A regional reuse agency equips public workshops where trainees refurbish phones. Adhesive is now laid by hand, so beads vary and screens lift. The agency needs a benchtop automatic glue dispensing machine with three axes. Trainees must teach it a path at the machine, without a computer. The needle must not drip between beads.

The machines are bought by tender over several years and kept by each workshop's own technician. Wearing parts and electrics should therefore be trade items, and the electrics must be reachable without dismantling the axes. It is a middle-priced product, at 400 a year.

It works indoors on a shared bench. It takes 30 ml Luer lock barrels (26 mm across), air through 6 mm tube at up to 8 bar, and 230 V through a C14 inlet. Existing job nests measure 160 x 90 x 10 mm.

The maker is a machine builder with fabrication, machining, assembly and electronics benches. Its suppliers offer castings, mouldings, forgings, extrusions, springs, coatings and catalogue parts.

| Need | Target or limit |
|---|---|
| Travel across, along, vertical | 200, 200, 100 mm |
| Speed, horizontal and vertical | 600 and 200 mm/s |
| Load on table; on vertical axis | 5 kg; 2 kg |
| Repeatability | 0.05 mm |
| Needle's lowest point | table surface |
| Height of work | up to 60 mm |
| Nest change | without tools |
| Bench place, with everything that belongs to it | 600 wide, 600 deep, 650 high |
| Mass | 35 kg at most |
| Hand leaning on it | 150 N, head still runs free |
| Power lost | needle stays up |
| Emergency stop | ISO 13850 |

---

**What the numbers ask**

The horizontal axes set the drives: 600 mm/s with 5 kg on the table. The vertical axis sets the safety case, because its load falls if nothing holds it. I allow 1.2 kg for the slide and holder, so with 2 kg of tool the axis hangs 3.2 kg x 9.81 = 31 N on its drive. The head's fixed part is estimated at 2.9 kg, which makes 6.1 kg to move sideways. The table and its carriage are estimated at 1.5 kg, or 6.5 kg loaded.

**Move the work under a fixed bridge**

A bridge that travels over a still table would carry both columns and the head. That is already 10 kg before the beam, against 6.5 kg for a moving table. A single arm would save a column, but the head would hang from one end. I choose a fixed bridge that carries X and Z, with Y under the table. A 200 mm table with 200 mm of travel sweeps 400 mm, which fits a base 500 deep.

**A flat deck inside a sheet shell**

The shell is 2 mm steel, laser-cut, bent and welded. It gives the outside, the control slope and the feet, but welding leaves it too rough to align rails on. The axes therefore stand on an 8 mm aluminium deck, whose rail seats are milled in one clamping. Dowels tie deck, anchor bars, columns and beam together before this frame goes into the shell. A cast base could do both jobs, but it needs a pattern and a large machining set-up for 400 a year.

The columns are hollow aluminium profiles, 28 x 120. Each weighs about 2.2 kg before machining (1,747 mm² x 457 mm x 2.7 g/cm³). The same section in steel would add 8 kg to the pair and take a 30 kg machine past its limit.

**Belts, because of the speed**

At 600 mm/s a screw of 10 mm lead turns at 3,600 rpm, where a stepper has little torque left. A 20-tooth pulley on a 2 mm pitch belt moves 40 mm a turn and needs only 900 rpm. At 4,000 steps a turn, one step is 0.01 mm.

X and Y have NEMA 23 motors of 1.2 N m, set to 1.5 of their 2.8 A. They slip at 1,200 x 1.5 / 2.8 / 6.37 = 101 N, about what the 10 mm belt is allowed for a moment. Steady pull is held to 43 N. That accelerates the loaded table at 43 / 6.5 = 6.6 m/s², so it reaches full speed in 27 mm. X does the same in 26 mm.

Each horizontal axis has two 12 mm rails with four blocks. With 50 N on a table corner, the worst Y block carries about 50 x (1/4 + 100/88 + 100/144) = 104 N, which is little for this size: catalogues give such a block a static rating above 2,000 N.

**A vertical axis that stays up**

Z has one 15 mm rail and a NEMA 17 motor of 0.55 N m. Its 43 N lifts 31 N and leaves 12 N, enough to reach 200 mm/s in about 5 mm. A belt does not hold by itself, so the motor has a power-off brake of 0.4 N m. At the pulley that is 400 / 6.37 = 63 N, twice the load.

**Reaching the table without a taller head**

With 100 mm of travel the needle stops 61 mm above the table. A 164 mm stroke would cure that, but the head would grow by 64 mm and use up the height limit. Instead, the syringe bracket slides 64 mm in a dovetail in the tool plate. A set screw locks it, and a keeper screw in a groove ends its travel. The needle can then go 3 mm below the table's surface, so its height has to be set with care, and the controller must be given a lower limit for Z that keeps the tip off the table.

**The beam**

The beam's backbone is an extruded aluminium channel, 110 high and 36 deep. Its open back takes the X motor, which is 56 mm long; a closed tube of that depth would not. The price is twist. The head's 60 N, taken at the needle 123 mm ahead, gives 7.4 N m. With J about 39,000 mm⁴ over 340 mm, that is 0.0006 rad at mid-span, or up to 0.15 mm at the lowest needle. It repeats on every pass, so teaching the path at the needle absorbs it.

A sheet housing closes the beam. Eight standoffs carry it on the backbone, so that a leaning hand does not push its lips onto the X carriage.

**Holding the nest**

Two side bars and a rear bar slide in slots to suit the nest, and a sprung jaw closes on it. The jaw opens by its two rods, without tools. The rods run in stock bushes, two to a rod, and a stock hexagon spacer stops the jaw after 15 mm. One turned bush could guide the rod and stop the jaw, but a workshop couldn't buy it. Each spring, also a stock one, gives about 0.45 N/mm. A 90 mm nest compresses it by 18 mm, so the pair press with 16 N. A 0.5 kg nest and phone need 0.5 x 6.6 = 3.3 N. Heavier work is screwed to the table's M4 threads.

**Glue and air**

A relieving regulator feeds a direct-acting three-port valve, which vents the barrel after each bead. A throttled ejector then sucks on the valve's exhaust against drips. At 8 bar the piston area of 430 mm² pushes the cap with 344 N, so barrel and cap are the heavy pattern.

**Making 400 a year**

Most sheet parts are laser-cut and bent, and take clinch nuts for most of their threads. Columns, backbone and Z body are sawn from extruded profiles, then milled where something seats. Carriages, blocks and clamp bars are milled from aluminium. The three profiles need an extrusion die each, but nothing needs a moulding or casting tool. Rails, motors, belts, drivers, supply, valve, controls, pendant and syringe are bought.

**Leads, assembly and service**

Leads and hose for the head climb inside the left column and cross in a drag chain. A hose loop behind the motor box pays out for the Z stroke.

Y is built on the deck and X on the backbone. The bridge is dowelled up, the frame is lowered into the shell, and the rear panel is fitted. The loaded electrics tray goes in from below, and it comes down 150 mm with everything still plugged in. The beam's housing slides on from behind. The head is tried on the bench and hung as a unit. Covers, table, clamp and syringe follow. The X belt is reached by drawing the beam's front strip out sideways through a column.

**Check against the brief**

- Travel: met at 200, 200 and 100 mm. The field sits 11 mm to the rear and 2 mm to the right, so the needle misses the table's front 11 mm and left 2 mm.
- Speed: to be tested. The pull suffices on paper from standstill, but stepper torque falls at 900 rpm. The motor's curve at 24 V and 1.5 A must first show that 43 x 6.37 = 274 N mm is left there.
- Load of 5 kg on the table: met by the drive and block figures above.
- Load of 2 kg on the vertical axis: missed until the Z pulley has an outer bearing. Motor and brake are strong enough, but the Z belt is set to only 15 N a run to spare the motor's bearings. With 31 N hanging at the foot of the stroke, a third of the loop bears it and the slack run keeps 15 - 31 / 3 = 5 N. At the brake's full 63 N it has none, so tooth grip must be tested. The pulley's hub needs an outer bearing, as the motor's shaft ends 1.5 mm beyond it, and the head must find room for that. The belt can then be set to 35 N, and at 63 N its slack run keeps 35 - 63 / 3 = 14 N.
- Repeatability: to be tested. The axes run without encoders, so a lost step goes unseen until the next homing.
- Needle to the table: met, by resetting the bracket.
- Work height: met, with 81 mm free under the head. The 100 mm stroke does not mean 100 mm work.
- Nest change: met for 160 x 90 mm, as the side bars stand 163 mm apart and the jaw opens to 101 mm.
- Bench place: met without the guard, at about 500 wide with the pendant's lead, 520 deep over controls and sockets, which leaves 80 for an angled mains plug and the air tube, and 585 high.
- Mass: met at 30 kg without the guard.
- Leaning hand: to be tested. I estimate that a housing lip moves 0.7 mm of its 2 mm gap.
- Power lost: missed until the Z pulley has that bearing. The brake holds 63 N against 31 N, but it holds through the same belt, which goes slack at the full 63 N.
- Emergency stop: missed until guard and safety relay are worked out, and then to be assessed to ISO 13850. It applies the Z brake and opens two relays in series, which feed drivers and valve. The work area is open, and a horizontal axis can push with 100 N before it slips. It needs a clear guard whose switch stops the axes. For slow teaching the pendant has an enabling switch, but its two contacts need the safety relay to act on. The guard must fit the bench place and the 5 kg to spare, and keep clear of the head under a leaning hand.
- Trade spares: missed in part. Drives, guides, the clamp's bushes and springs and most electrics are catalogue items, but the motion card is made for this machine. A catalogue controller must replace it. The card also holds the two stop relays, so a safety relay must be added; the room on the tray for relay and controller has to be checked.
- Access to the electrics: missed until the machine has a stand for service. The tray drops down and leaves the axes alone, but the machine must first be raised by about 120 mm. One stand that holds all four feet, and leaves the tray's way down free, must then carry it, guard included.
- Teaching at the machine: missed until the safety relay is there. The bought pendant needs no computer and comes with the enabling switch, but that switch stops nothing yet. The catalogue controller must also work with this pendant.
- Drips: to be tested with each glue.
- Barrel and supplies: met for the 26 mm barrel, in a ring of 26.3 mm, for 6 mm tube and for 230 V through a C14 inlet. Air at 8 bar is not shown yet: hoses, filter, tee, throttle and ejector must be specified for it.
- Price: not costed. That has to be done for 400 a year before release.

The model that follows has no outer Z bearing, guard, catalogue controller, safety relay or stand yet, and all of them hold up its release.

design.py (build123d, millimetres) builds the pieces and their assembly, and ends with product, the parts list, where each made piece names the folder of its shop programs. Its other words: bodies: what moves as one, the first standing still; joins: how the copies of a body hold; joints: a tree, each at 0 in the pose drawn; holds_by: the pair that keeps a setting, or hand, or load; stops: copies that meet at the end of a range; couples: gears, screws, belts and cables; springs: their two ends; cables: drawn only; order: each copy with the way it comes from, and how far; show: about six seconds of the product at work; slings: cloth or cord fast to two bodies; carries: the load of its use; yearly: how many are made in a year; spec: the ratings, loads, sizes and flows of such a product; drives: what moves each axis; tools: tool points with their payload. Part 1 of 5:

FILE: design.py
"""TBK-benchtop glue dispensing robot: a bridge with X and Z over a Y table, all on stepper motors and toothed belts."""

import math
from dataclasses import dataclass

from build123d import *


# ---- Base shell
WIDTH, DEPTH = 400, 500
SIDE, FRONT, REAR = WIDTH / 2, -DEPTH / 2, DEPTH / 2
BASE_LOW, BASE_TOP = 35, 155
CREASE = 97  # where the upright front turns into the 45 degree slope
SLOPE_END = FRONT + BASE_TOP - CREASE
CORNER = 10  # radius of the front corners
SHELL, THIN = 2, 1.2  # sheet of what a hand leans on, and of the light covers; each is bent to an inner radius of its thickness
RELIEF = 1  # slit beside a flange
WALL_TOP = CREASE - 1.5  # the front wall ends under the control panel's edge
SEAM_X = -170  # weld between the two walls, ground flush
LEDGE, SILL = 14, 62  # the walls' top and bottom flanges
LEDGE_FRONT, SILL_FRONT = -186, -228
PANEL_LEDGE, REAR_LEDGE = 184, 142  # half widths of the flanges under the deck's ends
FOOT_D, FOOT_X, FOOT_Y, FOOT_ROOM = 40, 161, 212, 43
FOOT_H, FOOT_STUD = 20, 25  # wound right home, the stud still ends below the mains wires
WELD_NUT_COLLAR = 10.5, 0.9  # of the feet's nuts, DIN 929 M8: diameter and height
WALL_HOLE = 6.6  # under the columns' countersunk screws: it leaves the sheet a land
CONTROLS_UP = 38  # the row of controls, up the slope from the crease
BUTTONS = ("test", "reset", "start")
BUTTONS_X, STOP_X, GAUGE_X, REGULATOR_X = (-151, -106, -61), -12, 65, 139
BUTTON_HOLE, GAUGE_HOLE, REGULATOR_HOLE = 22.2, 41, 30.4
REGULATOR_FLAT, REGULATOR_EARTH = 14, (0, 20, -38)  # the flat on its neck, which keeps it from turning, and its earth screw
BUTTON_TRAVEL, STOP_TRAVEL = 1.5, 4
BUTTON_TABS, STOP_TABS, PEDAL_PINS, PLUG_PITCH, POWER_PITCH = 5.5, 9, 5.4, 2.5, 3.96  # terminals, centre to centre
ROCKER_X, ROCKER_Z = 157, 62
LEAD_Y, LEAD_Z = -185, 61  # the pendant's socket in the right wall
THROTTLE_Y, THROTTLE_Z, THROTTLE_HOLE = -128, 88, 10.2
DSUB_JACKS, DSUB_CUT = 25, (18.8, 11)  # D-sub DE-9 to IEC 60807-3
INLET_AT, EARTH_AT, BOND_AT, FAN_AT = (-130, 80), (-95, 54), (-55, 54), (-70, 105)  # x and z on the rear panel
SILL_EARTH, TRAY_EARTH, DECK_EARTH, AIR_EARTH, TAG_L = (-160, 100), (-115, -15), (-130, 60), (150, -148), 18.3  # x and y of the other earth points
SADDLES_Y, SADDLES_X, SADDLE_OUT = (85, -10, -110, -200), (-120, -10, 95), 6.5  # hold the mains wires to the left and front walls
PEDAL_AT, SERIAL_AT, AIR_AT = (70, 70), (70, 112), (120, 70)
PEDAL_HOLE, AIR_HOLE = 12.2, 14.2
REAR_SCREWS_Z = (60, 125)

# ---- Tray and what stands on it
TRAY_W, TRAY_L, TRAY_RIM = 304, 492, 14
TRAY_DROP = 150  # it comes out so far with every lead and hose still plugged in
TRAY_EARS = 392, 20  # close the front corners, where the walls have no sill
TRAY_SCREWS = [(s * 145, y) for s in (-1, 1) for y in (-170, -57, 57, 170)]
SUPPLY_AT = (-75, 125)
DRIVERS_X, DRIVERS_Y, DRIVER_SIZE, DRIVER_HOLES = {"y": 15, "x": 60, "z": 105}, 85, (34, 118, 76), 112
CARD_AT, CARD_SIZE, CARD_HOLES, CARD_STANDOFF = (-52, -95), (150, 100, 1.6), [(x, y) for x in (-71, 0, 71) for y in (-46, 46)], 8
CARD_PLUGS = {"supply": (-60, 42), "y power": (-48, 42), "x power": (-36, 42), "z power": (-24, 42), "fan": (-11, 42), "y step": (14, 42), "x step": (29, 42), "z step": (44, 42), "serial": (58, 42),
              "test": (-60, -42), "reset": (-48, -42), "start": (-36, -42), "stop": (-20, -42), "pendant": (14, -42), "valve": (29, -42), "pedal": (42, -42),
              "y home": (66, -28), "x home": (66, -12), "z home": (66, 4), "brake": (66, 20)}
VALVE_AT = (55, -45)
EJECTOR_AT, TEE_AT, AIR_HOLES = (165, 40), (165, -110), 20  # these two stand on the right wall's sill

# ---- Deck
DECK_T, DECK_FRONT = 8, -191
DECK_TOP = BASE_TOP + DECK_T
DECK_SIDE_X, DECK_SIDE_Y = 193, (-170, -78, 14, 106)
DECK_FRONT_SCREWS = [(s * x, -184) for s in (-1, 1) for x in (68, 168)]
DECK_REAR_SCREWS = [(s * 78, 242) for s in (-1, 1)]
ANCHOR, ANCHOR_L = 24, 116  # bars that tie the columns to the deck
ANCHOR_OVER = 152, 240  # their screw from above
ANCHOR_X, ANCHOR_UNDER, ANCHOR_DOWELS, ANCHOR_DOWEL_Z = 158, (150, 222), (168, 204), 149  # screws and dowels into the deck, and the dowels into the column

# ---- Bridge
COLUMN_IN, COLUMN_OUT = 170, SIDE - SHELL
BRIDGE_FRONT, BRIDGE_REAR, BRIDGE_TOP = 128, REAR - SHELL, 496
BRIDGE_Y = (BRIDGE_FRONT + BRIDGE_REAR) / 2
COLUMN_PLAY, COLUMN_LIFT = 0.4, 0.5  # inside the shell the columns are milled back from the walls, and end above the sills
COLUMN_LOW, COLUMN_TOP = BASE_LOW + SHELL + COLUMN_LIFT, BRIDGE_TOP - SHELL
COLUMN_WALL, COLUMN_BAR = 5, 15  # the hollow profile's walls and solid edges
COLUMN_SCREWS_Y, COLUMN_SCREWS_Z = (138, 238), (54, 140)
CAP_LOW, CAP_R, CAP_SCREWS_Z = 376, 5, (396, 477)  # the column covers
BEAM_LOW, BEAM_Z = 368, 431
SLOT_H, STRIP_H, STRIP_T, STRIP_BACK = 14, 84, 3, 2
STRIP_END, STRIP_SCREW_X, STRIP_SCREW_Z = 187, 182, 30
HOUSING_END, HOUSING_SCREW_X, HOUSING_SCREW_Z = 196, 184, 48  # at the rear
BACKBONE_Y, BACKBONE_H, BACKBONE_DEPTH, BACKBONE_FLANGE = 156, 110, 36, 10
BACKBONE_BOLTS, BACKBONE_DOWEL = (6, 30), 18  # behind the rails' seat
HOUSING_RESTS = [(x, BACKBONE_Y + 5) for x in (-150, -50, 50, 150)]  # standoffs in the housing's top and bottom bear on the backbone here
REST_UPPER, REST_LOWER, REST_THREAD = BRIDGE_TOP - BEAM_Z - BACKBONE_H // 2, BEAM_Z - BACKBONE_H // 2 - BEAM_LOW, 4  # their lengths
REST_LEAD_IN = 1.5  # on the backbone's flanges: it lifts the standoffs as the housing slides on
LOOM_Y, LOOM_LOW, LOOM_HIGH, LOOM_WINDOW = 212, 100, 474, (36, 28)  # the cables' way through the column
ACCESS_WINDOW, WINDOW_R = (80, BACKBONE_H), 6  # under the column cover
STRIP_SLOT = STRIP_H + 6, 5.2, STRIP_END + 1 - COLUMN_IN  # takes the strip's end
STRIP_EXIT = 3.6  # the slot goes on under the column cover: the strip is drawn out sideways to reach the X belt
HOOK_Y, HOOK_W, HOOK_LOW, HOOK_OUT, HOOK_H = 188, 30, CAP_LOW - 2 * SHELL, 20, 10

# ---- Head, at the left end of its stroke
HEAD_X, HEAD_W, HEAD_H, HEAD_Z = -84, 100, 300, 428
HEAD_FRONT, HEAD_SEAM, HEAD_SEAT, HEAD_WALL = 67, 89, 115, 4
HEAD_BLOCK, HEAD_LIP, HEAD_COVER_W, HEAD_COVER_EDGE = 13, 22, 84, 10
HEAD_COVER_SCREWS, HEAD_COVER_HOLE, HEAD_BLOCK_SCREWS = (141, 44), 5.3, 38
JACK_PLATE, JACK_PLATE_SCREW, JACK_PLATE_HOLE = (19, 22, 1.5), 12, 5  # under the housing; its screw lies beside the belt's jack screw
BOX_DEPTH, BOX_H = 59, 76
BOX_POST_D, BOX_POST_THREAD = 8, 11
BOX_POSTS, BOX_HOLE = [(-38, 526), (-22, 526), (38, 510)], (-30, 549)  # x from the head's middle, and z
RIB_T, RIB_SCREWS, RIB_DOWELS = 10, 26, 35  # the X carriage's ribs in the beam's slots
RIB_V = (STRIP_H + SLOT_H) / 2
WING_L, WING_T, WING_W = 80, 10, 102  # where the Z slide reaches through the side slots
WING_SEAT, SLIDE_BOSS, SLIDE_TONGUE, SLIDE_UP, SLIDE_DOWN = 27, 88, 30, 72, 68
SLIDE_SIDES = -43.5, 28  # of its boss
CHEEK_T, CHEEK_W, CHEEK_LIP = 14, 11, (3, 7)
PLATE_W, PLATE_H, PLATE_T, PLATE_LOW = 110, 150, 8, 386
PLATE_SCREW_X, PLATE_SCREW_Z, PLATE_SHIFT = 47.5, 30, 20
CHAIN_PITCH, CHAIN_H, CHAIN_W, CHAIN_WALL, CHAIN_Y = 18, 18, 22, 2.5, 200
CHAIN_TURN, CHAIN_LOWER, CHAIN_UPPER, CHAIN_SCREWS = 64, 7, 8, (4.5, 13.5)  # where the loop begins; links in each run
CHAIN_LOW = BRIDGE_TOP + CHAIN_H / 2
CHAIN_HIGH = CHAIN_LOW + CHAIN_PITCH * (1 + math.sqrt(2))
CHAIN_FIXED, CHAIN_MOVING = CHAIN_TURN - CHAIN_LOWER * CHAIN_PITCH, CHAIN_TURN - CHAIN_UPPER * CHAIN_PITCH
CHAIN_HOLE = (CHAIN_FIXED - 18, CHAIN_Y, 24)  # x, y and diameter in the beam's top

# ---- Syringe and holder
NEEDLE_OFF, NEEDLE_Y, TIP_Z = -14, 33, 356
BARREL_D, BARREL_LOW, BARREL_TOP = 26, 393, 497  # 30 ml barrel
NOSE_D, LUER_THREAD, LUER_PITCH = 11, 7.8, 2.5  # its Luer lock collar, to ISO 80369-7
HOLDER_T, SEAT_LOW, RING_LOW = 7, 376, 447
BRACKET_W, BRACKET_FOOT = 32, 20
BRACKET_TRAVEL, TONGUE_TOP = 64, 490  # behind the syringe the bracket runs in a dovetail, which lets the needle down to the table
DOVETAIL_MOUTH, DOVETAIL_DEEP, DOVETAIL_ANGLE, DOVETAIL_PLAY = 12, 5, 60, 0.08
TONGUE_W, TONGUE_T, TONGUE_SINK, KEEPER_Z, KEEPER_GROOVE = 16, 4.8, 0.3, 396, (3.2, 2.2)  # a screw from behind ends the travel in a groove
LOCK_Z, LOCK_L, LOCK_BORE = 408, 10, 20  # a set screw, reached through the plate's left edge, wedges the dovetail
RING_W, SEAT_W, RING_FRONT, SEAT_FRONT = 34, 20, 17, 12
BUSH_D, BUSH_BORE, BUSH_MOUTH, BUSH_FLANGE = 14, 11.6, 16, (18, 2.5)  # any Luer lock collar passes; the barrel's cone centres in the mouth
RING_SCREWS, SEAT_SCREWS = 11, 6
FILTER_OFF, FILTER_Y, FILTER_Z, FILTER_D, FILTER_L, FILTER_CLIP_T, FILTER_SCREWS_Z = -71, 59, 519, 20, 36, 2.5, (514, 524)

# ---- Table and clamp, at the front end of the stroke
TABLE, TABLE_T, TABLE_Y, TABLE_LOW = 200, 8, -78, 187
TABLE_TOP = TABLE_LOW + TABLE_T
TABLE_SCREWS, TABLE_CORNERS, TABLE_SPARE = (48, 31), 90, ((45, 13), (75, -22))
Y_COVER_W, Y_COVER_TOP, Y_COVER_EDGE, Y_TAB = 84, 185, 9, (60, 16)
Y_BLOCK_W, Y_BLOCK_T, Y_BLOCK_SCREWS, Y_BLOCK_SINK, Y_TAB_SCREWS = 106, 18, 45, 9.5, (22, 10.5)
Y_WING_L, Y_WING_OUT, Y_PLATE_L, Y_PLATE_T = 82, 54, 108, 7
Y_LUG_REACH, Y_LUG_W, Y_LUG_LOW = 60, 16, 8  # the carriage's lugs, which meet the buffers
BAR_L, BAR_H = 100, 9
REAR_BAR_Y, REAR_BAR_W, REAR_BAR_H, BAR_SCREWS, REAR_SCREW_Y = 89, 22, 7, 30, 85
SIDE_BAR, SIDE_BAR_X, SIDE_SCREWS = (15, 60, 5), 89, (87, 20)
ANCHOR_BAR_Y, ANCHOR_BAR_W, ANCHOR_SCREW_Y = -68, 20, -72
JAW_Y, JAW_W, JAW_NOTCH = -18, 20, (60, 6)
ROD_X, ROD_D, ROD_L, ROD_IN, ROD_GRIP = 40, 4, 75, 14, (7, 12, 8.5, 2)  # grip: stem and its length, head and its length
JAW_BUSH_D, JAW_BUSH_BORE, JAW_BUSH_L, JAW_BUSH_SINK = 5.5, 4.07, 6, 0.5  # two to a rod, one near each face of the anchor bar
JAW_SPRING = {"wire": 0.63, "outer": 6.9, "active_coils": 12.5, "free_length": 44}  # so narrow that it bows against its rod, not the table
WORK_T, BEAD_GAP = 8, 0.5  # a phone, and the needle's height above it

# ---- Pendant: half widths and heights of its outline
PENDANT_X, PENDANT_Y, PENDANT_LOW, PENDANT_H = SIDE + 1, 192, 153, 210
PENDANT_BACK, PENDANT_FACE, PENDANT_HEAD, PENDANT_GRIP = 13, 14, 56, 42
SCREEN, SCREEN_Z, KEYPAD, KEYPAD_Z, KEY_PITCH = (67, 52), 166, (64, 112), 76, (15, 13)

# ---- What the three axes share. Each has its own frame: x (u) along the travel, y (v) across, z (w) up from its bed
BED_T = 8
RAIL_SINK, RAIL_ROOM, RAIL_SEAT_R = 1, 1, 5  # each rail lies in a milled groove, pushed against the shoulder at -v
SHOULDER, CHANNEL_W, CHANNEL_ROOF = (3, 2), 17, 4.5  # under a carriage: the edge for the first rail's blocks, and the way for belt and idler
BELT_PITCH, BELT_W, BELT_LOW, TEETH = 2, 10, 2, 20  # GT2
BELT_BACK, BELT_LAND, BELT_TOOTH = 0.38, 0.25, 0.75
BELT_PULL = 43  # N, in steady work; it bears 100 for a moment
# Each run of a belt is set to 35 N on Y and X, and to 15 N on Z with the slide propped: the pulleys load the motors' own bearings
PITCH_R, DEGREES_A_MM = TEETH * BELT_PITCH / (2 * math.pi), 360 / (TEETH * BELT_PITCH)
PULLEY_FLANGE, PULLEY_LOW, PULLEY_H, PULLEY_HUB = 16, 0.5, 13, 6
BEARING_BORE, BEARING_D, BEARING_W = 4, 9, 4  # 684
SPACER_L = PULLEY_H - 2 * BEARING_W
AXLE_FOOT, AXLE_HEAD = 7, 9
TENSION_W, TENSION_T, TENSION_L, TENSION_R, TENSION_NOSE, TENSION_TRAVEL, TENSION_SCREWS = 12, 6, 51, 3, 15, 3, (14, 28)
TENSION_POCKET = TENSION_L + 2 * TENSION_TRAVEL, TENSION_W + 0.4
TENSION_SLOT = TENSION_SCREWS[1] - TENSION_SCREWS[0] + 2 * TENSION_TRAVEL + 3.4, 3.4
JACK_W, JACK_THREAD = -3.5, 10  # a screw through the bed's end draws the tension bar out, 0.5 a turn
PILOT_PLAY, PILOT_LEAD_IN, MOTOR_ROOM, MOTOR_POCKET_R = 0.1, 0.5, 0.7, 5
BRAKE_L = 14
CLAMP_L, CLAMP_LOW, CLAMP_TOP, CLAMP_HEAD, CLAMP_T, COMB_T = 36, 0.8, BELT_LOW + BELT_W, (16, 19), 7.5, 6
CLAMP_HANGERS, CLAMP_SCREWS = (14, 4.25), (4.5, 15.6)  # the screws through the carriage, and those across the belt
CLAMP_WINDOW, CLAMP_WINDOW_R = (20, 20), 2.5  # in the carriage, for the clamp's head
BELT_SQUEEZE, COMB_GROOVE = 0.1, (1.2, 0.9)
CLAMP_LAND = BELT_BACK + BELT_LAND - BELT_SQUEEZE  # the anchor's lands, on which the comb is screwed down
SWITCH_HOLES, SWITCH_LEAD, SWITCH_H, LEAD_HOLE = 17, 4, 17, 4.2
FLAG_L, FLAG_H, FLAG_FOOT, FLAG_SCREWS = 20, 10, (18, 6), (7, 14)
BUFFER_SMALL, BUFFER_LARGE, BUFFER_STUD = 10, 15, 6
POST_SHORT, POST_LONG, POST_STUD, X_BUFFER_W = 15, 30, 8, 18
CLEAR = {3: 3.4, 4: 4.5, 5: 5.5, 8: 9}  # ISO 273, medium
PITCH = {3: 0.5, 4: 0.7, 5: 0.8, 8: 1.25}
HEADS = {"Cap": {3: (5.5, 3, 2.5), 4: (7, 4, 3), 5: (8.5, 5, 4)},  # diameter, height, key
         "Button": {3: (5.7, 1.65, 2), 4: (7.6, 2.2, 2.5), 5: (9.5, 2.75, 3)},
         "Flush": {3: (6.72, 1.86, 2), 4: (8.96, 2.48, 2.5)}}
DOWEL_D, DOWEL_L, DOWEL_IN = 4, 12, 7  # ISO 2338, and how far it is pressed in
CLINCH = {3: (4.2, 6.3, 1.5), 4: (5.4, 7.9, 2)}  # self-clinching nuts: hole, body, height

# ---- Mains rocker switch
LIT_ROCKER_SWITCH_L = 31  # rim length, in front of the panel
LIT_ROCKER_SWITCH_W = 25  # rim width
LIT_ROCKER_SWITCH_RIM = 2.2  # rim thickness
LIT_ROCKER_SWITCH_CUT_L = 28.5  # cut-out length
LIT_ROCKER_SWITCH_CUT_W = 22  # cut-out width
LIT_ROCKER_SWITCH_PANEL_MIN = 0.8  # thinnest panel
LIT_ROCKER_SWITCH_PANEL_MAX = 3  # thickest panel
LIT_ROCKER_SWITCH_DEPTH = 17  # body depth behind the panel's front, without the tabs
LIT_ROCKER_SWITCH_TILT = 8  # tilt of the rocker to either side
LIT_ROCKER_SWITCH_TAB_W = 6.3  # width of the push-on tabs
LIT_ROCKER_SWITCH_TAB_L = 9  # length of the tabs
LIT_ROCKER_SWITCH_TABS = [[0, -5.5], [0, 5.5], [10, -5.5], [10, 5.5]]  # tabs' places, x and y

# ---- Power supply
POWER_SUPPLY_ENCLOSED_L = 159  # length
POWER_SUPPLY_ENCLOSED_W = 97  # width
POWER_SUPPLY_ENCLOSED_H = 30  # height
POWER_SUPPLY_ENCLOSED_HOLES = [[-58.5, -38.5], [-58.5, 38.5], [58.5, -38.5], [58.5, 38.5]]  # threaded holes in the base, x and y
POWER_SUPPLY_ENCLOSED_THREAD = 3  # their thread
POWER_SUPPLY_ENCLOSED_SCREW_IN = 2  # how deep a screw may enter the base
POWER_SUPPLY_ENCLOSED_ENDS = 7  # screw terminals
POWER_SUPPLY_ENCLOSED_PITCH = 9.5  # terminals, centre to centre
POWER_SUPPLY_ENCLOSED_STEP = 17  # length of the terminals' end
POWER_SUPPLY_ENCLOSED_VENTS = [16, 10]  # ventilation holes along and across
POWER_SUPPLY_ENCLOSED_VENT_X = -8.5  # middle of the ventilation holes
POWER_SUPPLY_ENCLOSED_FAN = []  # fan diameter; none if it cools by itself

# ---- Dispensing valve: a poppet that its coil moves directly, so it needs no least pressure
SOLENOID_VALVE_D = 9.728  # thread of supply and outlet, G1/8, major diameter
SOLENOID_VALVE_DE = 9.728  # thread of the exhausts, G1/8, major diameter
SOLENOID_VALVE_DEEP = 8  # thread depth
SOLENOID_VALVE_BODY = 44  # length of the metal body
SOLENOID_VALVE_TALL = 27  # the body, from port face to port face
SOLENOID_VALVE_W = 18  # thickness
SOLENOID_VALVE_OUTLETS = [0]  # outlet A along x
SOLENOID_VALVE_SUPPLY = -8.0  # supply P along x
SOLENOID_VALVE_EXHAUSTS = [8.0]  # exhaust R along x
SOLENOID_VALVE_COIL = 26  # coil, length and height
SOLENOID_VALVE_TUBE = 9  # the armature's tube, on which the coil sits
SOLENOID_VALVE_HOLE = 3.3  # mounting hole
SOLENOID_VALVE_HX = 17.5  # mounting holes, each side of the middle
SOLENOID_VALVE_HY = 9.0  # mounting holes, from the poppet's axis towards the outlets; negative towards the supply

# ---- Mains inlet C14 to IEC 60320
IEC_INLET_W = 50  # overall width
IEC_INLET_H = 36  # overall height
IEC_INLET_CORE = 31  # width of the flange without its screw lugs
IEC_INLET_T = 3  # flange thickness
IEC_INLET_CUT_W = 27.5  # cut-out width
IEC_INLET_CUT_H = 32  # cut-out height
IEC_INLET_CUT_R = 2  # largest corner radius of the cut-out
IEC_INLET_SCREWS = [-20, 20]  # screws from the middle, along x
IEC_INLET_SCREW = 3.4  # screw hole, countersunk for M3
IEC_INLET_INLET_Y = 5  # middle of the inlet above the middle of the cut-out
IEC_INLET_FUSE_Y = [-10.2]  # middle of the fuse drawer; none without a fuse
IEC_INLET_BEHIND = 24  # depth of the body behind the panel's outside
IEC_INLET_TAB = 6.3  # tab width, 0.8 thick
IEC_INLET_TAB_L = 8  # tab length

# ---- Fan
FAN_S = 60  # side of the square frame
FAN_T = 25  # depth of the frame
FAN_P = 50  # pitch of the four screw holes
FAN_HOLE = 4.3  # screw hole
FAN_FL = 4  # thickness of each of the two flanges
FAN_BORE = 57  # air duct's inner diameter
FAN_HUB = 31  # rotor hub's diameter
FAN_BLADES = 7  # blades
FAN_ARMS = 3  # struts that hold the motor
FAN_ARM = 3  # depth of the struts
FAN_WIRE = 1.2  # lead's outer diameter


@dataclass(frozen=True)
class Guide:
    """A miniature profile rail and its block."""
    width: float
    high: float
    pitch: float
    top: float
    gap: float
    block_w: float
    block_l: float
    steel_l: float
    holes: tuple
    deep: float


@dataclass(frozen=True)
class Motor:
    """A NEMA stepper motor."""
    side: float
    long: float
    bolts: float
    pilot: float
    boss: float
    shaft: float
    reach: float
    torque: float  # holding, N mm
    amps: float


GUIDE_12, GUIDE_15 = Guide(12, 8, 25, 13, 3, 27, 34.7, 21.7, (15, 20), 3.5), Guide(15, 10, 40, 16, 4, 32, 42.1, 26.7, (20, 25), 4)
NEMA_23, NEMA_17 = Motor(56.4, 56, 47.14, 38.1, 1.6, 6.35, 21, 1200, 2.8), Motor(42.3, 48, 31, 22, 2, 5, 24, 550, 1.7)
MOTOR_FLANGE = 5


def on(point, way=(0, 0, 1), x=None):
    """The place at a point whose z points the given way."""
    return Location(Plane(origin=point, z_dir=way, x_dir=x))


@dataclass(frozen=True)
class Slide:
    """One belt-driven axis, in its own frame."""
    name: str
    frame: Location
    stroke: float
    home: int  # the end, +1 or -1, at which it stands and has its switch
    car: float  # middle of the carriage
    car_l: float
    guide: Guide
    rails: tuple
    rail_mid: float
    rail_l: float
    blocks: float  # from the carriage's middle
    motor: Motor
    amps: float  # to which its driver is set
    motor_u: float
    idler_u: float
    bed_end: float  # beyond the idler
    belt_v: float
    side: int  # the run of the belt that is clamped
    switch_v: float
    clamp_u: float = 0  # from the carriage's middle
    motor_sink: float = 0  # into the bed's underside
    sinks: tuple = (4, 3)  # of the screws for guide blocks and belt clamp, into the carriage

    @property
    def top(self):
        """Of the guide blocks."""
        return self.guide.top - RAIL_SINK

    @property
    def shoulder(self):
        return self.rails[0] - self.guide.block_w / 2

    @property
    def rail_seats(self):
        return [((self.rail_mid, v + RAIL_ROOM / 2), (self.rail_l + 2 * RAIL_SEAT_R, self.guide.width + RAIL_ROOM)) for v in self.rails]

    @property
    def motor_w(self):
        return self.motor_sink - BED_T

    @property
    def stall(self):
        """The pull in the belt at which the motor slips, N."""
        return self.motor.torque * self.amps / self.motor.amps / PITCH_R

    @property
    def rail_holes(self):
        count = int((self.rail_l - 10) // self.guide.pitch) + 1
        return [(self.rail_mid + (k - (count - 1) / 2) * self.guide.pitch, v) for v in self.rails for k in range(count)]

    @property
    def block_places(self):
        return [(s * self.blocks, v) for v in self.rails for s in (-1, 1)]

    @property
    def block_holes(self):
        return [(u + a, v + b) for u, v in self.block_places for a, b in corners(*self.guide.holes)]

    @property
    def motor_holes(self):
        return [(self.motor_u + a, self.belt_v + b) for a, b in corners(self.motor.bolts, self.motor.bolts)]

    @property
    def inward(self):
        return 1 if self.motor_u > self.idler_u else -1

    @property
    def tension_holes(self):
        return [(self.idler_u + self.inward * u, self.belt_v) for u in TENSION_SCREWS]

    @property
    def tension_pocket(self):
        return self.idler_u + self.inward * (TENSION_L / 2 - TENSION_NOSE), self.belt_v

    @property
    def tension_slot(self):
        return self.idler_u + self.inward * sum(TENSION_SCREWS) / 2, self.belt_v

    @property
    def jack(self):
        return self.bed_end, self.belt_v, JACK_W

    @property
    def clamp(self):
        """Under the belt's back, in the carriage's frame; its y points away from the belt."""
        return Pos(self.clamp_u, self.belt_v + self.side * (PITCH_R + BELT_BACK), 0) * Rot(0, 0, 90 - 90 * self.side)

    @property
    def hanger_holes(self):
        return [tuple((self.clamp * Pos(u, CLAMP_HANGERS[1], 0)).position)[:2] for u in about(2 * CLAMP_HANGERS[0])]

    @property
    def switch_u(self):
        return self.car + self.home * (self.car_l / 2 + FLAG_L - 1)

    @property
    def switch_holes(self):
        return [(self.switch_u, self.switch_v + s * SWITCH_HOLES / 2) for s in (-1, 1)]

    @property
    def flag_holes(self):
        return [(self.home * self.car_l / 2, self.switch_v + self.home * v, self.guide.top + FLAG_FOOT[1] / 2) for v in FLAG_SCREWS]

    @property
    def carriage(self):
        return self.frame * Pos(self.car, 0, 0)


DECK_NOTCH = DECK_FRONT + Y_BLOCK_T + 0.2
Y_AXIS = Slide("y", on((0, 0, DECK_TOP), (0, 0, 1), (0, 1, 0)), 200, -1, TABLE_Y, Y_PLATE_L, GUIDE_12, (-22, 22), 22, 325, 36, NEMA_23, 1.5, 202, -148, DECK_NOTCH, 0, 1, 26)
X_AXIS = Slide("x", on((0, BACKBONE_Y, BEAM_Z), (0, -1, 0), (1, 0, 0)), 200, -1, HEAD_X, 82, GUIDE_12, (-30, 30), 16, 300, 23, NEMA_23, 1.5, -140, 145, COLUMN_IN, 0, 1, 30, clamp_u=-10)
Z_AXIS = Slide("z", on((HEAD_X, HEAD_SEAT, HEAD_Z), (0, -1, 0), (0, 0, 1)), 100, 1, 48, SLIDE_BOSS, GUIDE_15, (0,), -2, 210, 24, NEMA_17, 1.7, 115, -125, -HEAD_H / 2, -26, -1, 9, clamp_u=-1, motor_sink=5, sinks=(5, 6))
HEAD_REAR, HEAD_TOP = HEAD_SEAT + BED_T, HEAD_Z + HEAD_H / 2
PLATE_BACK = HEAD_SEAT - WING_SEAT - WING_T - CHEEK_T
PLATE_FACE = PLATE_BACK - PLATE_T
HOLDER_REACH = PLATE_FACE - NEEDLE_Y
SLIDE_Z = HEAD_Z + Z_AXIS.car
X_PLATE_T = 9  # the X carriage
UP, DOWN, RIGHT, LEFT, BACK, FORE = (0, 0, 1), (0, 0, -1), (1, 0, 0), (-1, 0, 0), (0, 1, 0), (0, -1, 0)
LOW, HIGH = (Align.CENTER, Align.CENTER, Align.MIN), (Align.CENTER, Align.CENTER, Align.MAX)
CUT = Mode.SUBTRACT
SLOPE = Plane(origin=(0, FRONT, CREASE), x_dir=RIGHT, z_dir=(0, -1, 1))  # the control panel's face; its y runs up the slope


# ---- Features, added to the piece that is being built
def corners(a, b):
    return [(i * a / 2, j * b / 2) for i in (-1, 1) for j in (-1, 1)]


def level(points, z):
    return [(x, y, z) for x, y in points]


def block(xs, ys, zs, mode=Mode.ADD):
    with Locations((sum(xs) / 2, sum(ys) / 2, sum(zs) / 2)):
        Box(abs(xs[1] - xs[0]), abs(ys[1] - ys[0]), abs(zs[1] - zs[0]), mode=mode)


def about(size):
    return -size / 2, size / 2


def rod(d, start, long, way=UP, mode=Mode.ADD):
    with Locations(on(start, way)):
        Cylinder(d / 2, long, align=LOW, mode=mode)


def holes(points, way, d, depth):
    """Holes from the face that looks the given way. At a thread's major diameter they are tapped."""
    with Locations(*[on(p, way) for p in points]):
        Cylinder(d / 2, depth, align=HIGH, mode=CUT)


def counterbored(points, way, m, depth, sink):
    holes(points, way, CLEAR[m], depth)
    holes(points, way, HEADS["Cap"][m][0] + (0.5 if m == 3 else 1), sink)


def countersunk(points, way, d, mouth, depth):
    holes(points, way, d, depth)
    with Locations(*[on(p, way) for p in points]):
        Cone(d / 2, mouth / 2, (mouth - d) / 2, align=HIGH, mode=CUT)


def for_flush(points, way, m, depth):
    countersunk(points, way, CLEAR[m], HEADS["Flush"][m][0], depth)


def pocket(place, long, wide, r, depth):
    """A pocket or window with round corners, sunk from the place; a slot if r is half its width."""
    with BuildSketch(Plane(place)) as outline:
        SlotOverall(long, wide) if r == wide / 2 else RectangleRounded(long, wide, r)
    extrude(outline.sketch, amount=-depth, mode=CUT)


def flange(start, end, out, up, reach, t, r=None, angle=90):
    """A bend and the leg after it. It begins on the line from start to end on the sheet's inner face, which runs on toward out, and folds toward up."""
    r, a, along = r or t, math.radians(angle), Vector(end) - Vector(start)

    def at(radius, turn, on_by=0):
        return radius * math.sin(turn) + on_by * math.cos(turn), r - radius * math.cos(turn) + on_by * math.sin(turn)

    with BuildSketch(Plane(origin=start, x_dir=out, z_dir=Vector(out).cross(Vector(up)))) as section:
        with BuildLine():
            ThreePointArc(at(r, 0), at(r, a / 2), at(r, a))
            ThreePointArc(at(r + t, 0), at(r + t, a / 2), at(r + t, a))
            Line(at(r, 0), at(r + t, 0))
            Polyline(at(r, a), at(r, a, reach), at(r + t, a, reach), at(r + t, a))
        make_face()
    extrude(section.sketch, amount=along.length, dir=along.normalized())


def dowel_holes(points, way, pressed, depth):
    countersunk(points, way, DOWEL_D + (-0.02 if pressed else 0.02), DOWEL_D + (0.6 if pressed else 0.8), depth)


def bed_features(axis):
    """What each axis asks of its bed: the rails' seats and screws, the motor's pilot and screws, the tension bar's pocket, slot and jack screw, and the switch."""
    for middle, size in axis.rail_seats:
        pocket(Pos(*middle), *size, RAIL_SEAT_R, RAIL_SINK)
    holes(level(axis.rail_holes + axis.switch_holes, 0), UP, 3, BED_T)
    holes([(axis.switch_u, axis.switch_v + SWITCH_LEAD, 0)], UP, LEAD_HOLE, BED_T)
    if axis.motor_sink:
        pocket(on((axis.motor_u, axis.belt_v, -BED_T), DOWN), *[axis.motor.side + MOTOR_ROOM] * 2, MOTOR_POCKET_R, axis.motor_sink)
    countersunk([(axis.motor_u, axis.belt_v, axis.motor_w)], DOWN, axis.motor.pilot + PILOT_PLAY, axis.motor.pilot + PILOT_PLAY + 2 * PILOT_LEAD_IN, BED_T)
    holes(level(axis.motor_holes, 0), UP, 5 if axis.motor is NEMA_23 else CLEAR[3], BED_T)
    pocket(Pos(*axis.tension_pocket), *TENSION_POCKET, TENSION_R, TENSION_T)
    pocket(Pos(*axis.tension_slot), *TENSION_SLOT, TENSION_SLOT[1] / 2, BED_T)
    for_flush([axis.jack], (-axis.inward, 0, 0), 3, abs(axis.bed_end - axis.idler_u))


def carriage_features(axis, top):
    """What each axis asks of its carriage: screws for the guide blocks, the belt clamp and the flag, and a window for the clamp's head."""
    counterbored(level(axis.block_holes, top), UP, 3, top - axis.top, axis.sinks[0])
    counterbored(level(axis.hanger_holes, top), UP, 3, top - CLAMP_TOP, axis.sinks[1])
    head_room = CLAMP_HEAD[1] + 1 if axis is Z_AXIS else top
    pocket(axis.clamp * Pos(0, CLAMP_T + 1.25 - CLAMP_WINDOW[1] / 2, head_room), *CLAMP_WINDOW, CLAMP_WINDOW_R, head_room)
    holes(axis.flag_holes, (axis.home, 0, 0), 3, 6.5)


# ---- Base
SLOPE_RUN = (BASE_TOP - CREASE) * math.sqrt(2) - 2 * SHELL * math.tan(math.radians(22.5))  # up to the bend under the deck


def wall(front_end):
    """A side wall on the right, with its round corner and the front as far as front_end."""
    inner, ledge_z, sill_z = SIDE - SHELL, BASE_TOP - 2 * SHELL, BASE_LOW + 2 * SHELL
    ear = SLOPE.from_local_coords((0, SLOPE_RUN, 0)), SLOPE.from_local_coords((0, SLOPE_RUN, -SHELL))
    with BuildPart() as corner:
        flange((inner, FRONT + CORNER, BASE_LOW), (inner, FRONT + CORNER, CREASE + CORNER), FORE, LEFT, SIDE - CORNER - front_end, SHELL, CORNER - SHELL)
        rise = WALL_TOP + CORNER - SHELL / math.sqrt(2)
        for turn in (0, 15, 30, 45, 60, 90):  # the corner's top edge follows the slope
            way = Vector(math.cos(math.radians(turn)), -math.sin(math.radians(turn)), 0)
            with BuildSketch(Plane(origin=(SIDE - CORNER, FRONT + CORNER, max(WALL_TOP, rise + CORNER * way.Y - 0.1)), x_dir=way, z_dir=way.cross(Vector(UP)))):
                with Locations((CORNER / 2, 0)):
                    Rectangle(CORNER, 2 * CORNER, align=(Align.MIN, Align.MIN))
        loft(ruled=True, mode=CUT)
        block((front_end, SIDE - CORNER), (FRONT, FRONT + SHELL), (WALL_TOP, BASE_TOP), CUT)
    with BuildPart() as part:
        with BuildSketch(Plane.YZ.offset(inner)):
            Polygon((FRONT + CORNER, BASE_LOW), (SILL_FRONT, BASE_LOW), (SILL_FRONT, sill_z), (BRIDGE_REAR, sill_z), (BRIDGE_REAR, BASE_TOP), (BRIDGE_FRONT - RELIEF, BASE_TOP),
                    (BRIDGE_FRONT - RELIEF, ledge_z), (LEDGE_FRONT, ledge_z), (LEDGE_FRONT, BASE_TOP), (SLOPE_END, BASE_TOP), (ear[0].Y, ear[0].Z), (ear[1].Y, ear[1].Z), (FRONT + CORNER, rise - 0.1), align=None)
        extrude(amount=SHELL)
        for y, z in ((SILL_FRONT - RELIEF, (BASE_LOW, sill_z + RELIEF)), (LEDGE_FRONT - RELIEF, (ledge_z - RELIEF, BASE_TOP)), (BRIDGE_FRONT - RELIEF, (ledge_z - RELIEF, BASE_TOP))):
            block((inner, SIDE), (y, y + RELIEF), z, CUT)
        add(corner.part)
        flange((inner, LEDGE_FRONT, ledge_z), (inner, BRIDGE_FRONT - RELIEF, ledge_z), UP, LEFT, LEDGE - 2 * SHELL, SHELL)
        flange((inner, SILL_FRONT, sill_z), (inner, BRIDGE_REAR, sill_z), DOWN, LEFT, SILL - 2 * SHELL, SHELL)
        holes([(DECK_SIDE_X, y, BASE_TOP) for y in DECK_SIDE_Y], UP, CLINCH[3][0], SHELL)
        countersunk([(SIDE, y, z) for y in COLUMN_SCREWS_Y for z in COLUMN_SCREWS_Z], RIGHT, WALL_HOLE, HEADS["Flush"][4][0], SHELL)
        holes([(FOOT_X, s * FOOT_Y, BASE_LOW) for s in (-1, 1)], DOWN, WELD_NUT_COLLAR[0] + 0.1, SHELL)
        holes([(x, y, BASE_LOW) for x, y in TRAY_SCREWS if x > 0], DOWN, CLINCH[4][0], SHELL)
    return part.part


def dsub_cutout(place):
    pocket(place, *DSUB_CUT, 1.5, SHELL)
    with Locations(place):
        holes([(s * DSUB_JACKS / 2, 0, 0) for s in (-1, 1)], UP, 3.1, SHELL)


AIR_SCREWS = [(x + 10, y + s * AIR_HOLES / 2) for x, y in (EJECTOR_AT, TEE_AT) for s in (-1, 1)]


def make_right_wall():
    with BuildPart() as part:
        add(wall(SEAM_X))
        pocket(on((ROCKER_X, FRONT, ROCKER_Z), FORE, UP), LIT_ROCKER_SWITCH_CUT_L, LIT_ROCKER_SWITCH_CUT_W, 0.2, SHELL)
        dsub_cutout(on((SIDE, LEAD_Y, LEAD_Z), RIGHT, BACK))
        holes([(SIDE, THROTTLE_Y, THROTTLE_Z)], RIGHT, THROTTLE_HOLE, SHELL)
        holes([(*AIR_EARTH, BASE_LOW)], DOWN, 4, SHELL)
        holes(level(AIR_SCREWS, BASE_LOW), DOWN, CLINCH[3][0], SHELL)
    return part.part


def make_left_wall():
    with BuildPart() as part:
        add(wall(-SEAM_X))
        mirror(about=Plane.YZ, mode=Mode.REPLACE)
        holes([(*SILL_EARTH, BASE_LOW)], DOWN, 4, SHELL)
    return part.part


def make_control_panel():
    """Origin: the middle of the crease."""
    face = Plane(origin=(0, 0, 0), x_dir=SLOPE.x_dir, z_dir=SLOPE.z_dir)
    long, top = CORNER * math.sqrt(2), BASE_TOP - CREASE
    with BuildPart() as part:
        with BuildSketch(face):
            Rectangle(WIDTH - 2 * CORNER, SLOPE_RUN, align=(Align.CENTER, Align.MIN))
            with Locations((0, long)):
                Rectangle(WIDTH, SLOPE_RUN - long, align=(Align.CENTER, Align.MIN))
                with GridLocations(WIDTH - 2 * CORNER, 0, 2, 1):
                    Ellipse(CORNER, long)
            for xs, d in (((*BUTTONS_X, STOP_X), BUTTON_HOLE), ((GAUGE_X,), GAUGE_HOLE), ((REGULATOR_X,), REGULATOR_HOLE)):
                with Locations(*[(x, CONTROLS_UP) for x in xs]):
                    Circle(d / 2, mode=CUT)
            with Locations((REGULATOR_X + REGULATOR_FLAT + 0.2, CONTROLS_UP)):
                Rectangle(2, REGULATOR_HOLE, align=(Align.MIN, Align.CENTER))
            with Locations(*[(s * (PANEL_LEDGE + RELIEF / 2), SLOPE_RUN) for s in (-1, 1)]):
                Rectangle(RELIEF, 2 * RELIEF, mode=CUT)
        extrude(amount=-SHELL)
        flange(*[face.from_local_coords((s * PANEL_LEDGE, SLOPE_RUN, -SHELL)) for s in (-1, 1)], face.y_dir, -face.z_dir, Y_BLOCK_T, SHELL, angle=45)
        holes([(x, y - FRONT, top) for x, y in DECK_FRONT_SCREWS], UP, CLINCH[3][0], SHELL)
        holes([(s * Y_BLOCK_SCREWS, DECK_FRONT + Y_BLOCK_T / 2 - FRONT, top) for s in (-1, 1)], UP, CLINCH[4][0], SHELL)
    return part.part


def make_rear_panel():
    """Origin: under the middle of its outer face, on the bench."""
    ledge_z = BASE_TOP - 2 * SHELL

    def at(point):
        return on((point[0], 0, point[1]), BACK, LEFT)

    with BuildPart() as part:
        block(about(WIDTH), (-SHELL, 0), (BASE_LOW, BASE_TOP))
        block(about(2 * REAR_LEDGE), (-SHELL, 0), (ledge_z, BASE_TOP), CUT)
        for s in (-1, 1):
            block((s * REAR_LEDGE, s * (REAR_LEDGE + SHELL)), (-SHELL, 0), (ledge_z - RELIEF, BASE_TOP), CUT)
        flange((-REAR_LEDGE, -SHELL, ledge_z), (REAR_LEDGE, -SHELL, ledge_z), UP, FORE, LEDGE + 2 - 2 * SHELL, SHELL)
        holes([(x, y - REAR, BASE_TOP) for x, y in DECK_REAR_SCREWS], UP, CLINCH[3][0], SHELL)
        holes([(s * Y_BLOCK_SCREWS, -Y_BLOCK_T / 2, BASE_TOP) for s in (-1, 1)], UP, CLINCH[4][0], SHELL)
        holes([(s * HOUSING_SCREW_X, 0, z) for s in (-1, 1) for z in REAR_SCREWS_Z] + [(FAN_AT[0] + a, 0, FAN_AT[1] + b) for a, b in corners(FAN_P, FAN_P)], BACK, CLEAR[4], SHELL)
        for k in range(-3, 4):  # the fan's grille
            pocket(at((FAN_AT[0], FAN_AT[1] + 7 * k)), 2 * round(math.sqrt((FAN_BORE / 2) ** 2 - (7 * k) ** 2) - 1), 4, 2, SHELL)
        pocket(at(INLET_AT), IEC_INLET_CUT_W, IEC_INLET_CUT_H, IEC_INLET_CUT_R, SHELL)
        holes([(INLET_AT[0] + x, 0, INLET_AT[1]) for x in IEC_INLET_SCREWS], BACK, CLINCH[3][0], SHELL)
        dsub_cutout(at(SERIAL_AT))
        for (x, z), d in ((EARTH_AT, 4), (BOND_AT, 4), (PEDAL_AT, PEDAL_HOLE), (AIR_AT, AIR_HOLE)):
            holes([(x, 0, z)], BACK, d, SHELL)
    return part.part


SUPPLY_PLACE = on((*SUPPLY_AT, BASE_LOW), UP, FORE)
SUPPLY_SCREWS = [(SUPPLY_AT[0] + b, SUPPLY_AT[1] + a) for a, b in POWER_SUPPLY_ENCLOSED_HOLES]
DRIVER_SCREWS = [(x, DRIVERS_Y + s * DRIVER_HOLES / 2) for x in DRIVERS_X.values() for s in (-1, 1)]
CARD_SCREWS = [(CARD_AT[0] + a, CARD_AT[1] + b) for a, b in CARD_HOLES]
VALVE_SCREWS = [(VALVE_AT[0] + s * SOLENOID_VALVE_HX, VALVE_AT[1] + SOLENOID_VALVE_HY) for s in (-1, 1)]


def make_tray():
    """The bottom panel, which carries the electrics and the valve. Origin: the middle of its top."""
    rim = SIDE - SILL - 4
    with BuildPart() as part:
        with BuildSketch():
            Rectangle(TRAY_W, TRAY_L)
            with Locations((0, (TRAY_EARS[1] - TRAY_L) / 2)):
                RectangleRounded(*TRAY_EARS, 6)
            with GridLocations(2 * FOOT_X, 2 * FOOT_Y, 2, 2):  # it comes out past the feet
                Circle(FOOT_ROOM / 2, mode=CUT)
        extrude(amount=-SHELL)
        for s in (-1, 1):
            y = s * (TRAY_L / 2 - 2 * SHELL)
            block(about(2 * rim), (y, s * TRAY_L / 2), (-SHELL, 0), CUT)
            for x in (-rim - SHELL, rim):
                block((x, x + SHELL), (y - s * RELIEF, s * TRAY_L / 2), (-SHELL, 0), CUT)
            flange((-rim, y, 0), (rim, y, 0), (0, s, 0), UP, TRAY_RIM - 2 * SHELL, SHELL)
        with BuildSketch():  # air inlet
            with Locations((-20, -195)):
                with GridLocations(10, 0, 20, 1):
                    SlotOverall(50, 4, rotation=90)
        extrude(amount=-SHELL, mode=CUT)
        for points, d in ((TRAY_SCREWS, CLEAR[4]), (SUPPLY_SCREWS, CLEAR[3]), (DRIVER_SCREWS + VALVE_SCREWS + CARD_SCREWS, CLINCH[3][0]), ([TRAY_EARTH], 4)):
            holes(level(points, 0), UP, d, SHELL)
    return part.part


def make_motion_card():
    """The bare board; its parts and plugs are left off here"""
    with BuildPart() as part:
        with BuildSketch():
            Rectangle(*CARD_SIZE[:2])
            with Locations(*CARD_HOLES):
                Circle(1.6, mode=CUT)
        extrude(amount=CARD_SIZE[2])
    return part.part


DECK_SCREWS = [(s * DECK_SIDE_X, y) for s in (-1, 1) for y in DECK_SIDE_Y] + DECK_FRONT_SCREWS
ANCHOR_SCREWS = [(s * ANCHOR_OVER[0], ANCHOR_OVER[1]) for s in (-1, 1)]

def make_deck():
    """In the Y axis's frame: its x runs to the rear."""
    inner, notch = COLUMN_IN - 0.3, Y_BLOCK_W / 2 + 0.2
    half = [(DECK_NOTCH, notch), (DECK_FRONT, notch), (DECK_FRONT, SIDE), (BRIDGE_FRONT - 0.3, SIDE), (BRIDGE_FRONT - 0.3, inner), (REAR, inner), (REAR, notch), (REAR - Y_BLOCK_T - 0.2, notch)]
    with BuildPart() as part:
        with BuildSketch() as outline:
            Polygon(*[(u, -v) for u, v in half], *half[::-1], align=None)
            fillet([v for v in outline.vertices() if DECK_FRONT < v.X < REAR and abs(v.Y) < SIDE], 1.6)
        extrude(amount=-DECK_T)
        bed_features(Y_AXIS)
        for_flush([(y, x, 0) for x, y in DECK_SCREWS + DECK_REAR_SCREWS + ANCHOR_SCREWS], UP, 3, DECK_T)
        holes([(y, s * ANCHOR_X, -DECK_T) for s in (-1, 1) for y in ANCHOR_UNDER] + [(DECK_EARTH[1], -DECK_EARTH[0], -DECK_T)], DOWN, 4, DECK_T - 1)
        dowel_holes([(y, s * ANCHOR_X, -DECK_T) for s in (-1, 1) for y in ANCHOR_DOWELS], DOWN, False, DOWEL_L - DOWEL_IN + 1)
    return part.part


def anchor(s):
    """Origin: on the column's inner face, under the deck, in the bridge's middle."""
    with BuildPart() as part:
        block((-s * ANCHOR, 0), about(ANCHOR_L), (-ANCHOR, 0))
        holes([(-s * ANCHOR, y - BRIDGE_Y, COLUMN_SCREWS_Z[1] - BASE_TOP) for y in COLUMN_SCREWS_Y], (-s, 0, 0), CLEAR[5], ANCHOR)
        holes([(s * (ANCHOR_OVER[0] - COLUMN_IN), ANCHOR_OVER[1] - BRIDGE_Y, 0)], UP, 3, 10)
        counterbored([(s * (ANCHOR_X - COLUMN_IN), y - BRIDGE_Y, -ANCHOR) for y in ANCHOR_UNDER], DOWN, 4, ANCHOR, 3.5)
        dowel_holes([(s * (ANCHOR_X - COLUMN_IN), y - BRIDGE_Y, 0) for y in ANCHOR_DOWELS], UP, True, DOWEL_IN + 1.5)
        dowel_holes([(0, y - BRIDGE_Y, ANCHOR_DOWEL_Z - BASE_TOP) for y in COLUMN_SCREWS_Y], (s, 0, 0), True, DOWEL_IN + 1.5)
    return part.part


def make_right_anchor():
    return anchor(1)


def make_left_anchor():
    return anchor(-1)


# ---- Bridge
BACKBONE_V = (BACKBONE_H - BACKBONE_FLANGE) / 2


def column_section():
    """The extruded profile: outline and hollow, about its middle."""
    a, b, c = (COLUMN_OUT - COLUMN_IN) / 2, (BRIDGE_REAR - BRIDGE_FRONT) / 2, 0.5

    def octagon(x, y, k):
        return [(x, y - k), (x - k, y), (k - x, y), (-x, y - k), (-x, k - y), (k - x, -y), (x - k, -y), (x, k - y)]

    return octagon(a, b, c), octagon(a - COLUMN_WALL, b - COLUMN_BAR, 2)


def make_right_column():
    """Origin: on the bench under the profile's middle."""
    a, b = (COLUMN_OUT - COLUMN_IN) / 2, (BRIDGE_REAR - BRIDGE_FRONT) / 2
    mid = COLUMN_IN + a
    outline, hollow = column_section()
    with BuildPart() as part:
        with BuildSketch(Plane.XY.offset(COLUMN_LOW)):
            Polygon(*outline, align=None)
            Polygon(*hollow, align=None, mode=CUT)
        extrude(amount=COLUMN_TOP - COLUMN_LOW)
        with BuildSketch(Plane.XZ):  # both ends clear the bends of the sheet round them
            for z, s in ((COLUMN_LOW, 1), (COLUMN_TOP, -1)):
                Polygon(*[(a, z), (a, z + s * SHELL), (a - SHELL, z)][::s], align=None)
        extrude(amount=b, both=True, mode=CUT)
        block((a - COLUMN_PLAY, a), (-b, b), (COLUMN_LOW, BASE_TOP + COLUMN_LIFT), CUT)
        countersunk([(a - COLUMN_PLAY, y - BRIDGE_Y, z) for y in COLUMN_SCREWS_Y for z in COLUMN_SCREWS_Z], RIGHT, 4, 5, 10.5)
        holes([(-a, y - BRIDGE_Y, COLUMN_SCREWS_Z[1]) for y in COLUMN_SCREWS_Y], LEFT, 5, 13.5)
        dowel_holes([(-a, y - BRIDGE_Y, ANCHOR_DOWEL_Z) for y in COLUMN_SCREWS_Y], LEFT, False, DOWEL_L - DOWEL_IN + 1)
        holes([(-a, BACKBONE_Y - X_BUFFER_W - BRIDGE_Y, BEAM_Z + v) for v in about(2 * RIB_V)], LEFT, 4, 11)
        holes([(-a, BACKBONE_Y - JACK_W - BRIDGE_Y, BEAM_Z)], LEFT, 7, COLUMN_WALL)  # for the X belt's jack screw
        holes([(a, y - BRIDGE_Y, z) for y in COLUMN_SCREWS_Y for z in CAP_SCREWS_Z], RIGHT, 3, 8)
        pocket(on((a, 0, BEAM_Z), RIGHT, BACK), *ACCESS_WINDOW, WINDOW_R, COLUMN_WALL)
        for z in (LOOM_LOW, LOOM_HIGH):
            pocket(on((-a, LOOM_Y - BRIDGE_Y, z), LEFT, BACK), *LOOM_WINDOW, WINDOW_R, COLUMN_WALL)
        holes([(-a, BACKBONE_Y + w - BRIDGE_Y, BEAM_Z + s * BACKBONE_V) for w in BACKBONE_BOLTS for s in (-1, 1)], LEFT, CLEAR[5], COLUMN_WALL)
        dowel_holes([(-a, BACKBONE_Y + BACKBONE_DOWEL - BRIDGE_Y, BEAM_Z + s * BACKBONE_V) for s in (-1, 1)], LEFT, False, COLUMN_WALL)
        pocket(on((-a, STRIP_BACK + STRIP_SLOT[1] / 2 - b, BEAM_Z), LEFT, UP), *STRIP_SLOT[:2], STRIP_SLOT[1] / 2, STRIP_SLOT[2])
        pocket(on((a, STRIP_BACK + STRIP_EXIT / 2 - b, BEAM_Z), RIGHT, UP), STRIP_SLOT[0], STRIP_EXIT, STRIP_EXIT / 2, 2 * a - STRIP_SLOT[2] + 0.3)
        for_flush([(STRIP_SCREW_X - mid, -b, BEAM_Z + s * STRIP_SCREW_Z) for s in (-1, 1)], FORE, 3, STRIP_BACK + 1)
        holes([(HOUSING_SCREW_X - mid, b, z) for z in (*REAR_SCREWS_Z, BEAM_Z - HOUSING_SCREW_Z, BEAM_Z + HOUSING_SCREW_Z)], BACK, 4, 11)
    return part.part


def make_left_column():
    with BuildPart() as part:
        add(make_right_column())
        mirror(about=Plane.YZ, mode=Mode.REPLACE)
    return part.part


def column_cover(hook):
    """Origin: on the bench under the middle of its inner face."""
    half, top = (BRIDGE_REAR - BRIDGE_FRONT) / 2, BRIDGE_TOP - 2 * SHELL
    with BuildPart() as part:
        with BuildSketch(Plane.YZ) as outline:
            with Locations((0, CAP_LOW)):
                Rectangle(2 * half, top - CAP_LOW, align=(Align.CENTER, Align.MIN))
            fillet(outline.vertices(), CAP_R)
        extrude(amount=SHELL)
        flange((0, CAP_R - half, top), (0, half - CAP_R, top), UP, LEFT, COLUMN_OUT - COLUMN_IN - SHELL, SHELL)
        block((COLUMN_IN - COLUMN_OUT, -SHELL - RELIEF), (-half, half), (COLUMN_TOP, BRIDGE_TOP))  # the lid is as wide as the column
        for_flush([(SHELL, y - BRIDGE_Y, z) for y in COLUMN_SCREWS_Y for z in CAP_SCREWS_Z], RIGHT, 3, SHELL)
        if hook:
            ys = [HOOK_Y - BRIDGE_Y + y for y in about(HOOK_W)]
            flange(*[(SHELL, y, CAP_LOW) for y in ys], DOWN, RIGHT, HOOK_OUT - 4 * SHELL, SHELL)
            flange(*[(HOOK_OUT - 2 * SHELL, y, HOOK_LOW + SHELL) for y in ys], RIGHT, UP, HOOK_H - 2 * SHELL, SHELL)
    return part.part


def make_hook_cover():
    return column_cover(True)


def make_column_cover():
    return column_cover(False)


def backbone_section():
    """The extruded channel, as v and w."""
    a, b = BACKBONE_H / 2, BACKBONE_H / 2 - BACKBONE_FLANGE
    half = [(a, 0), (a, REST_LEAD_IN - BACKBONE_DEPTH), (a - REST_LEAD_IN, -BACKBONE_DEPTH), (b, -BACKBONE_DEPTH), (b, -BED_T - 1), (b - 1, -BED_T)]
    return [(-v, w) for v, w in half] + half[::-1]


def make_backbone():
    """In the X axis's frame."""
    with BuildPart() as part:
        with BuildSketch(Plane.YZ):
            Polygon(*backbone_section(), align=None)
        extrude(amount=COLUMN_IN, both=True)
        bed_features(X_AXIS)
        for s in (-1, 1):
            holes([(s * COLUMN_IN, v, -w) for v in about(2 * BACKBONE_V) for w in BACKBONE_BOLTS], (s, 0, 0), 5, 15)
            dowel_holes([(s * COLUMN_IN, v, -BACKBONE_DOWEL) for v in about(2 * BACKBONE_V)], (s, 0, 0), True, DOWEL_IN + 2)
    return part.part


def make_beam_strip():
    with BuildPart() as part:
        with BuildSketch():
            Rectangle(2 * STRIP_END, STRIP_H)
            with GridLocations(2 * STRIP_SCREW_X, 2 * STRIP_SCREW_Z, 2, 2):
                Circle(1.5, mode=CUT)
        extrude(amount=STRIP_T)
    return part.part


def make_beam_housing():
    """Origin: on the bench under the middle of its back's inner face."""
    half, deep, bend = COLUMN_IN - 0.3, BRIDGE_REAR - BRIDGE_FRONT, 2 * THIN
    with BuildPart() as part:
        block(about(2 * half), (0, THIN), (BEAM_LOW + bend, BRIDGE_TOP - bend))
        block(about(2 * HOUSING_END), (0, THIN), (BEAM_LOW + 6, BRIDGE_TOP - 6))
        for z, s in ((BRIDGE_TOP, 1), (BEAM_LOW, -1)):
            flange((-half, 0, z - s * bend), (half, 0, z - s * bend), (0, 0, s), FORE, deep - THIN - bend, THIN)
            flange((-half, bend - deep, z - s * THIN), (half, bend - deep, z - s * THIN), FORE, (0, 0, -s), abs(z - BEAM_Z) - STRIP_H / 2 - SLOT_H - bend, THIN)
        holes([(x, THIN, BEAM_Z + z) for x, z in corners(2 * HOUSING_SCREW_X, 2 * HOUSING_SCREW_Z)], BACK, CLEAR[4], THIN)
        holes([(CHAIN_HOLE[0], CHAIN_HOLE[1] - BRIDGE_REAR, BRIDGE_TOP)], UP, CHAIN_HOLE[2], THIN)
        holes([(CHAIN_FIXED + x, CHAIN_Y - BRIDGE_REAR, BRIDGE_TOP) for x in CHAIN_SCREWS], UP, CLINCH[3][0], THIN)
        for z, way in ((BRIDGE_TOP, UP), (BEAM_LOW, DOWN)):
            holes([(x, y - BRIDGE_REAR, z) for x, y in HOUSING_RESTS], way, CLINCH[3][0], THIN)
    return part.part


# ---- Belt drive
def make_tension_bar():
    """Origin: on top, at the idler's axis. The jack screw goes into its nose, and two screws hold it down from under the bed."""
    with BuildPart() as part:
        with BuildSketch():
            with Locations((TENSION_L / 2 - TENSION_NOSE, 0)):
                RectangleRounded(TENSION_L, TENSION_W, TENSION_R)
        extrude(amount=-TENSION_T)
        countersunk([(0, 0, -TENSION_T)], DOWN, AXLE_FOOT, AXLE_HEAD, TENSION_T)
        holes([(u, 0, 0) for u in TENSION_SCREWS], UP, 3, TENSION_T)
        holes([(-TENSION_NOSE, 0, JACK_W)], LEFT, 3, JACK_THREAD)
    return part.part


CLIP_LOW, CLIP_T, CLIP_GROOVE = PULLEY_LOW + PULLEY_H + 0.05, 0.6, 3.2  # E-clip DIN 6799 3.2


def turned(profile):
    """Revolves (diameter, z) points about z."""
    with BuildSketch(Plane.XZ) as section:
        Polygon(*[(d / 2, z) for d, z in profile], align=None)
    revolve(section.sketch, axis=Axis.Z)


def axle_profile():
    """From the tip down. The foot is pressed through the tension bar from below, until its head seats."""
    press, seat, top, head, low = AXLE_FOOT + 0.03, BEARING_BORE - 0.01, CLIP_LOW + 1.8, AXLE_HEAD - 0.4, 0.2 - TENSION_T
    return [(seat - 0.6, top), (seat, top - 0.3), (seat, PULLEY_LOW), (5.5, PULLEY_LOW), (5.5, 0), (press - 0.6, 0), (press, -0.3), (press, low + (head - press) / 2), (head, low)]


def make_idler_axle():
    profile = axle_profile()
    with BuildPart() as part:
        turned([(0, profile[-1][1]), *profile[::-1], (0, profile[0][1])])
        rod(BEARING_BORE + 1, (0, 0, CLIP_LOW), CLIP_T + 0.05, mode=CUT)
        rod(CLIP_GROOVE, (0, 0, CLIP_LOW), CLIP_T + 0.05)
    return part.part
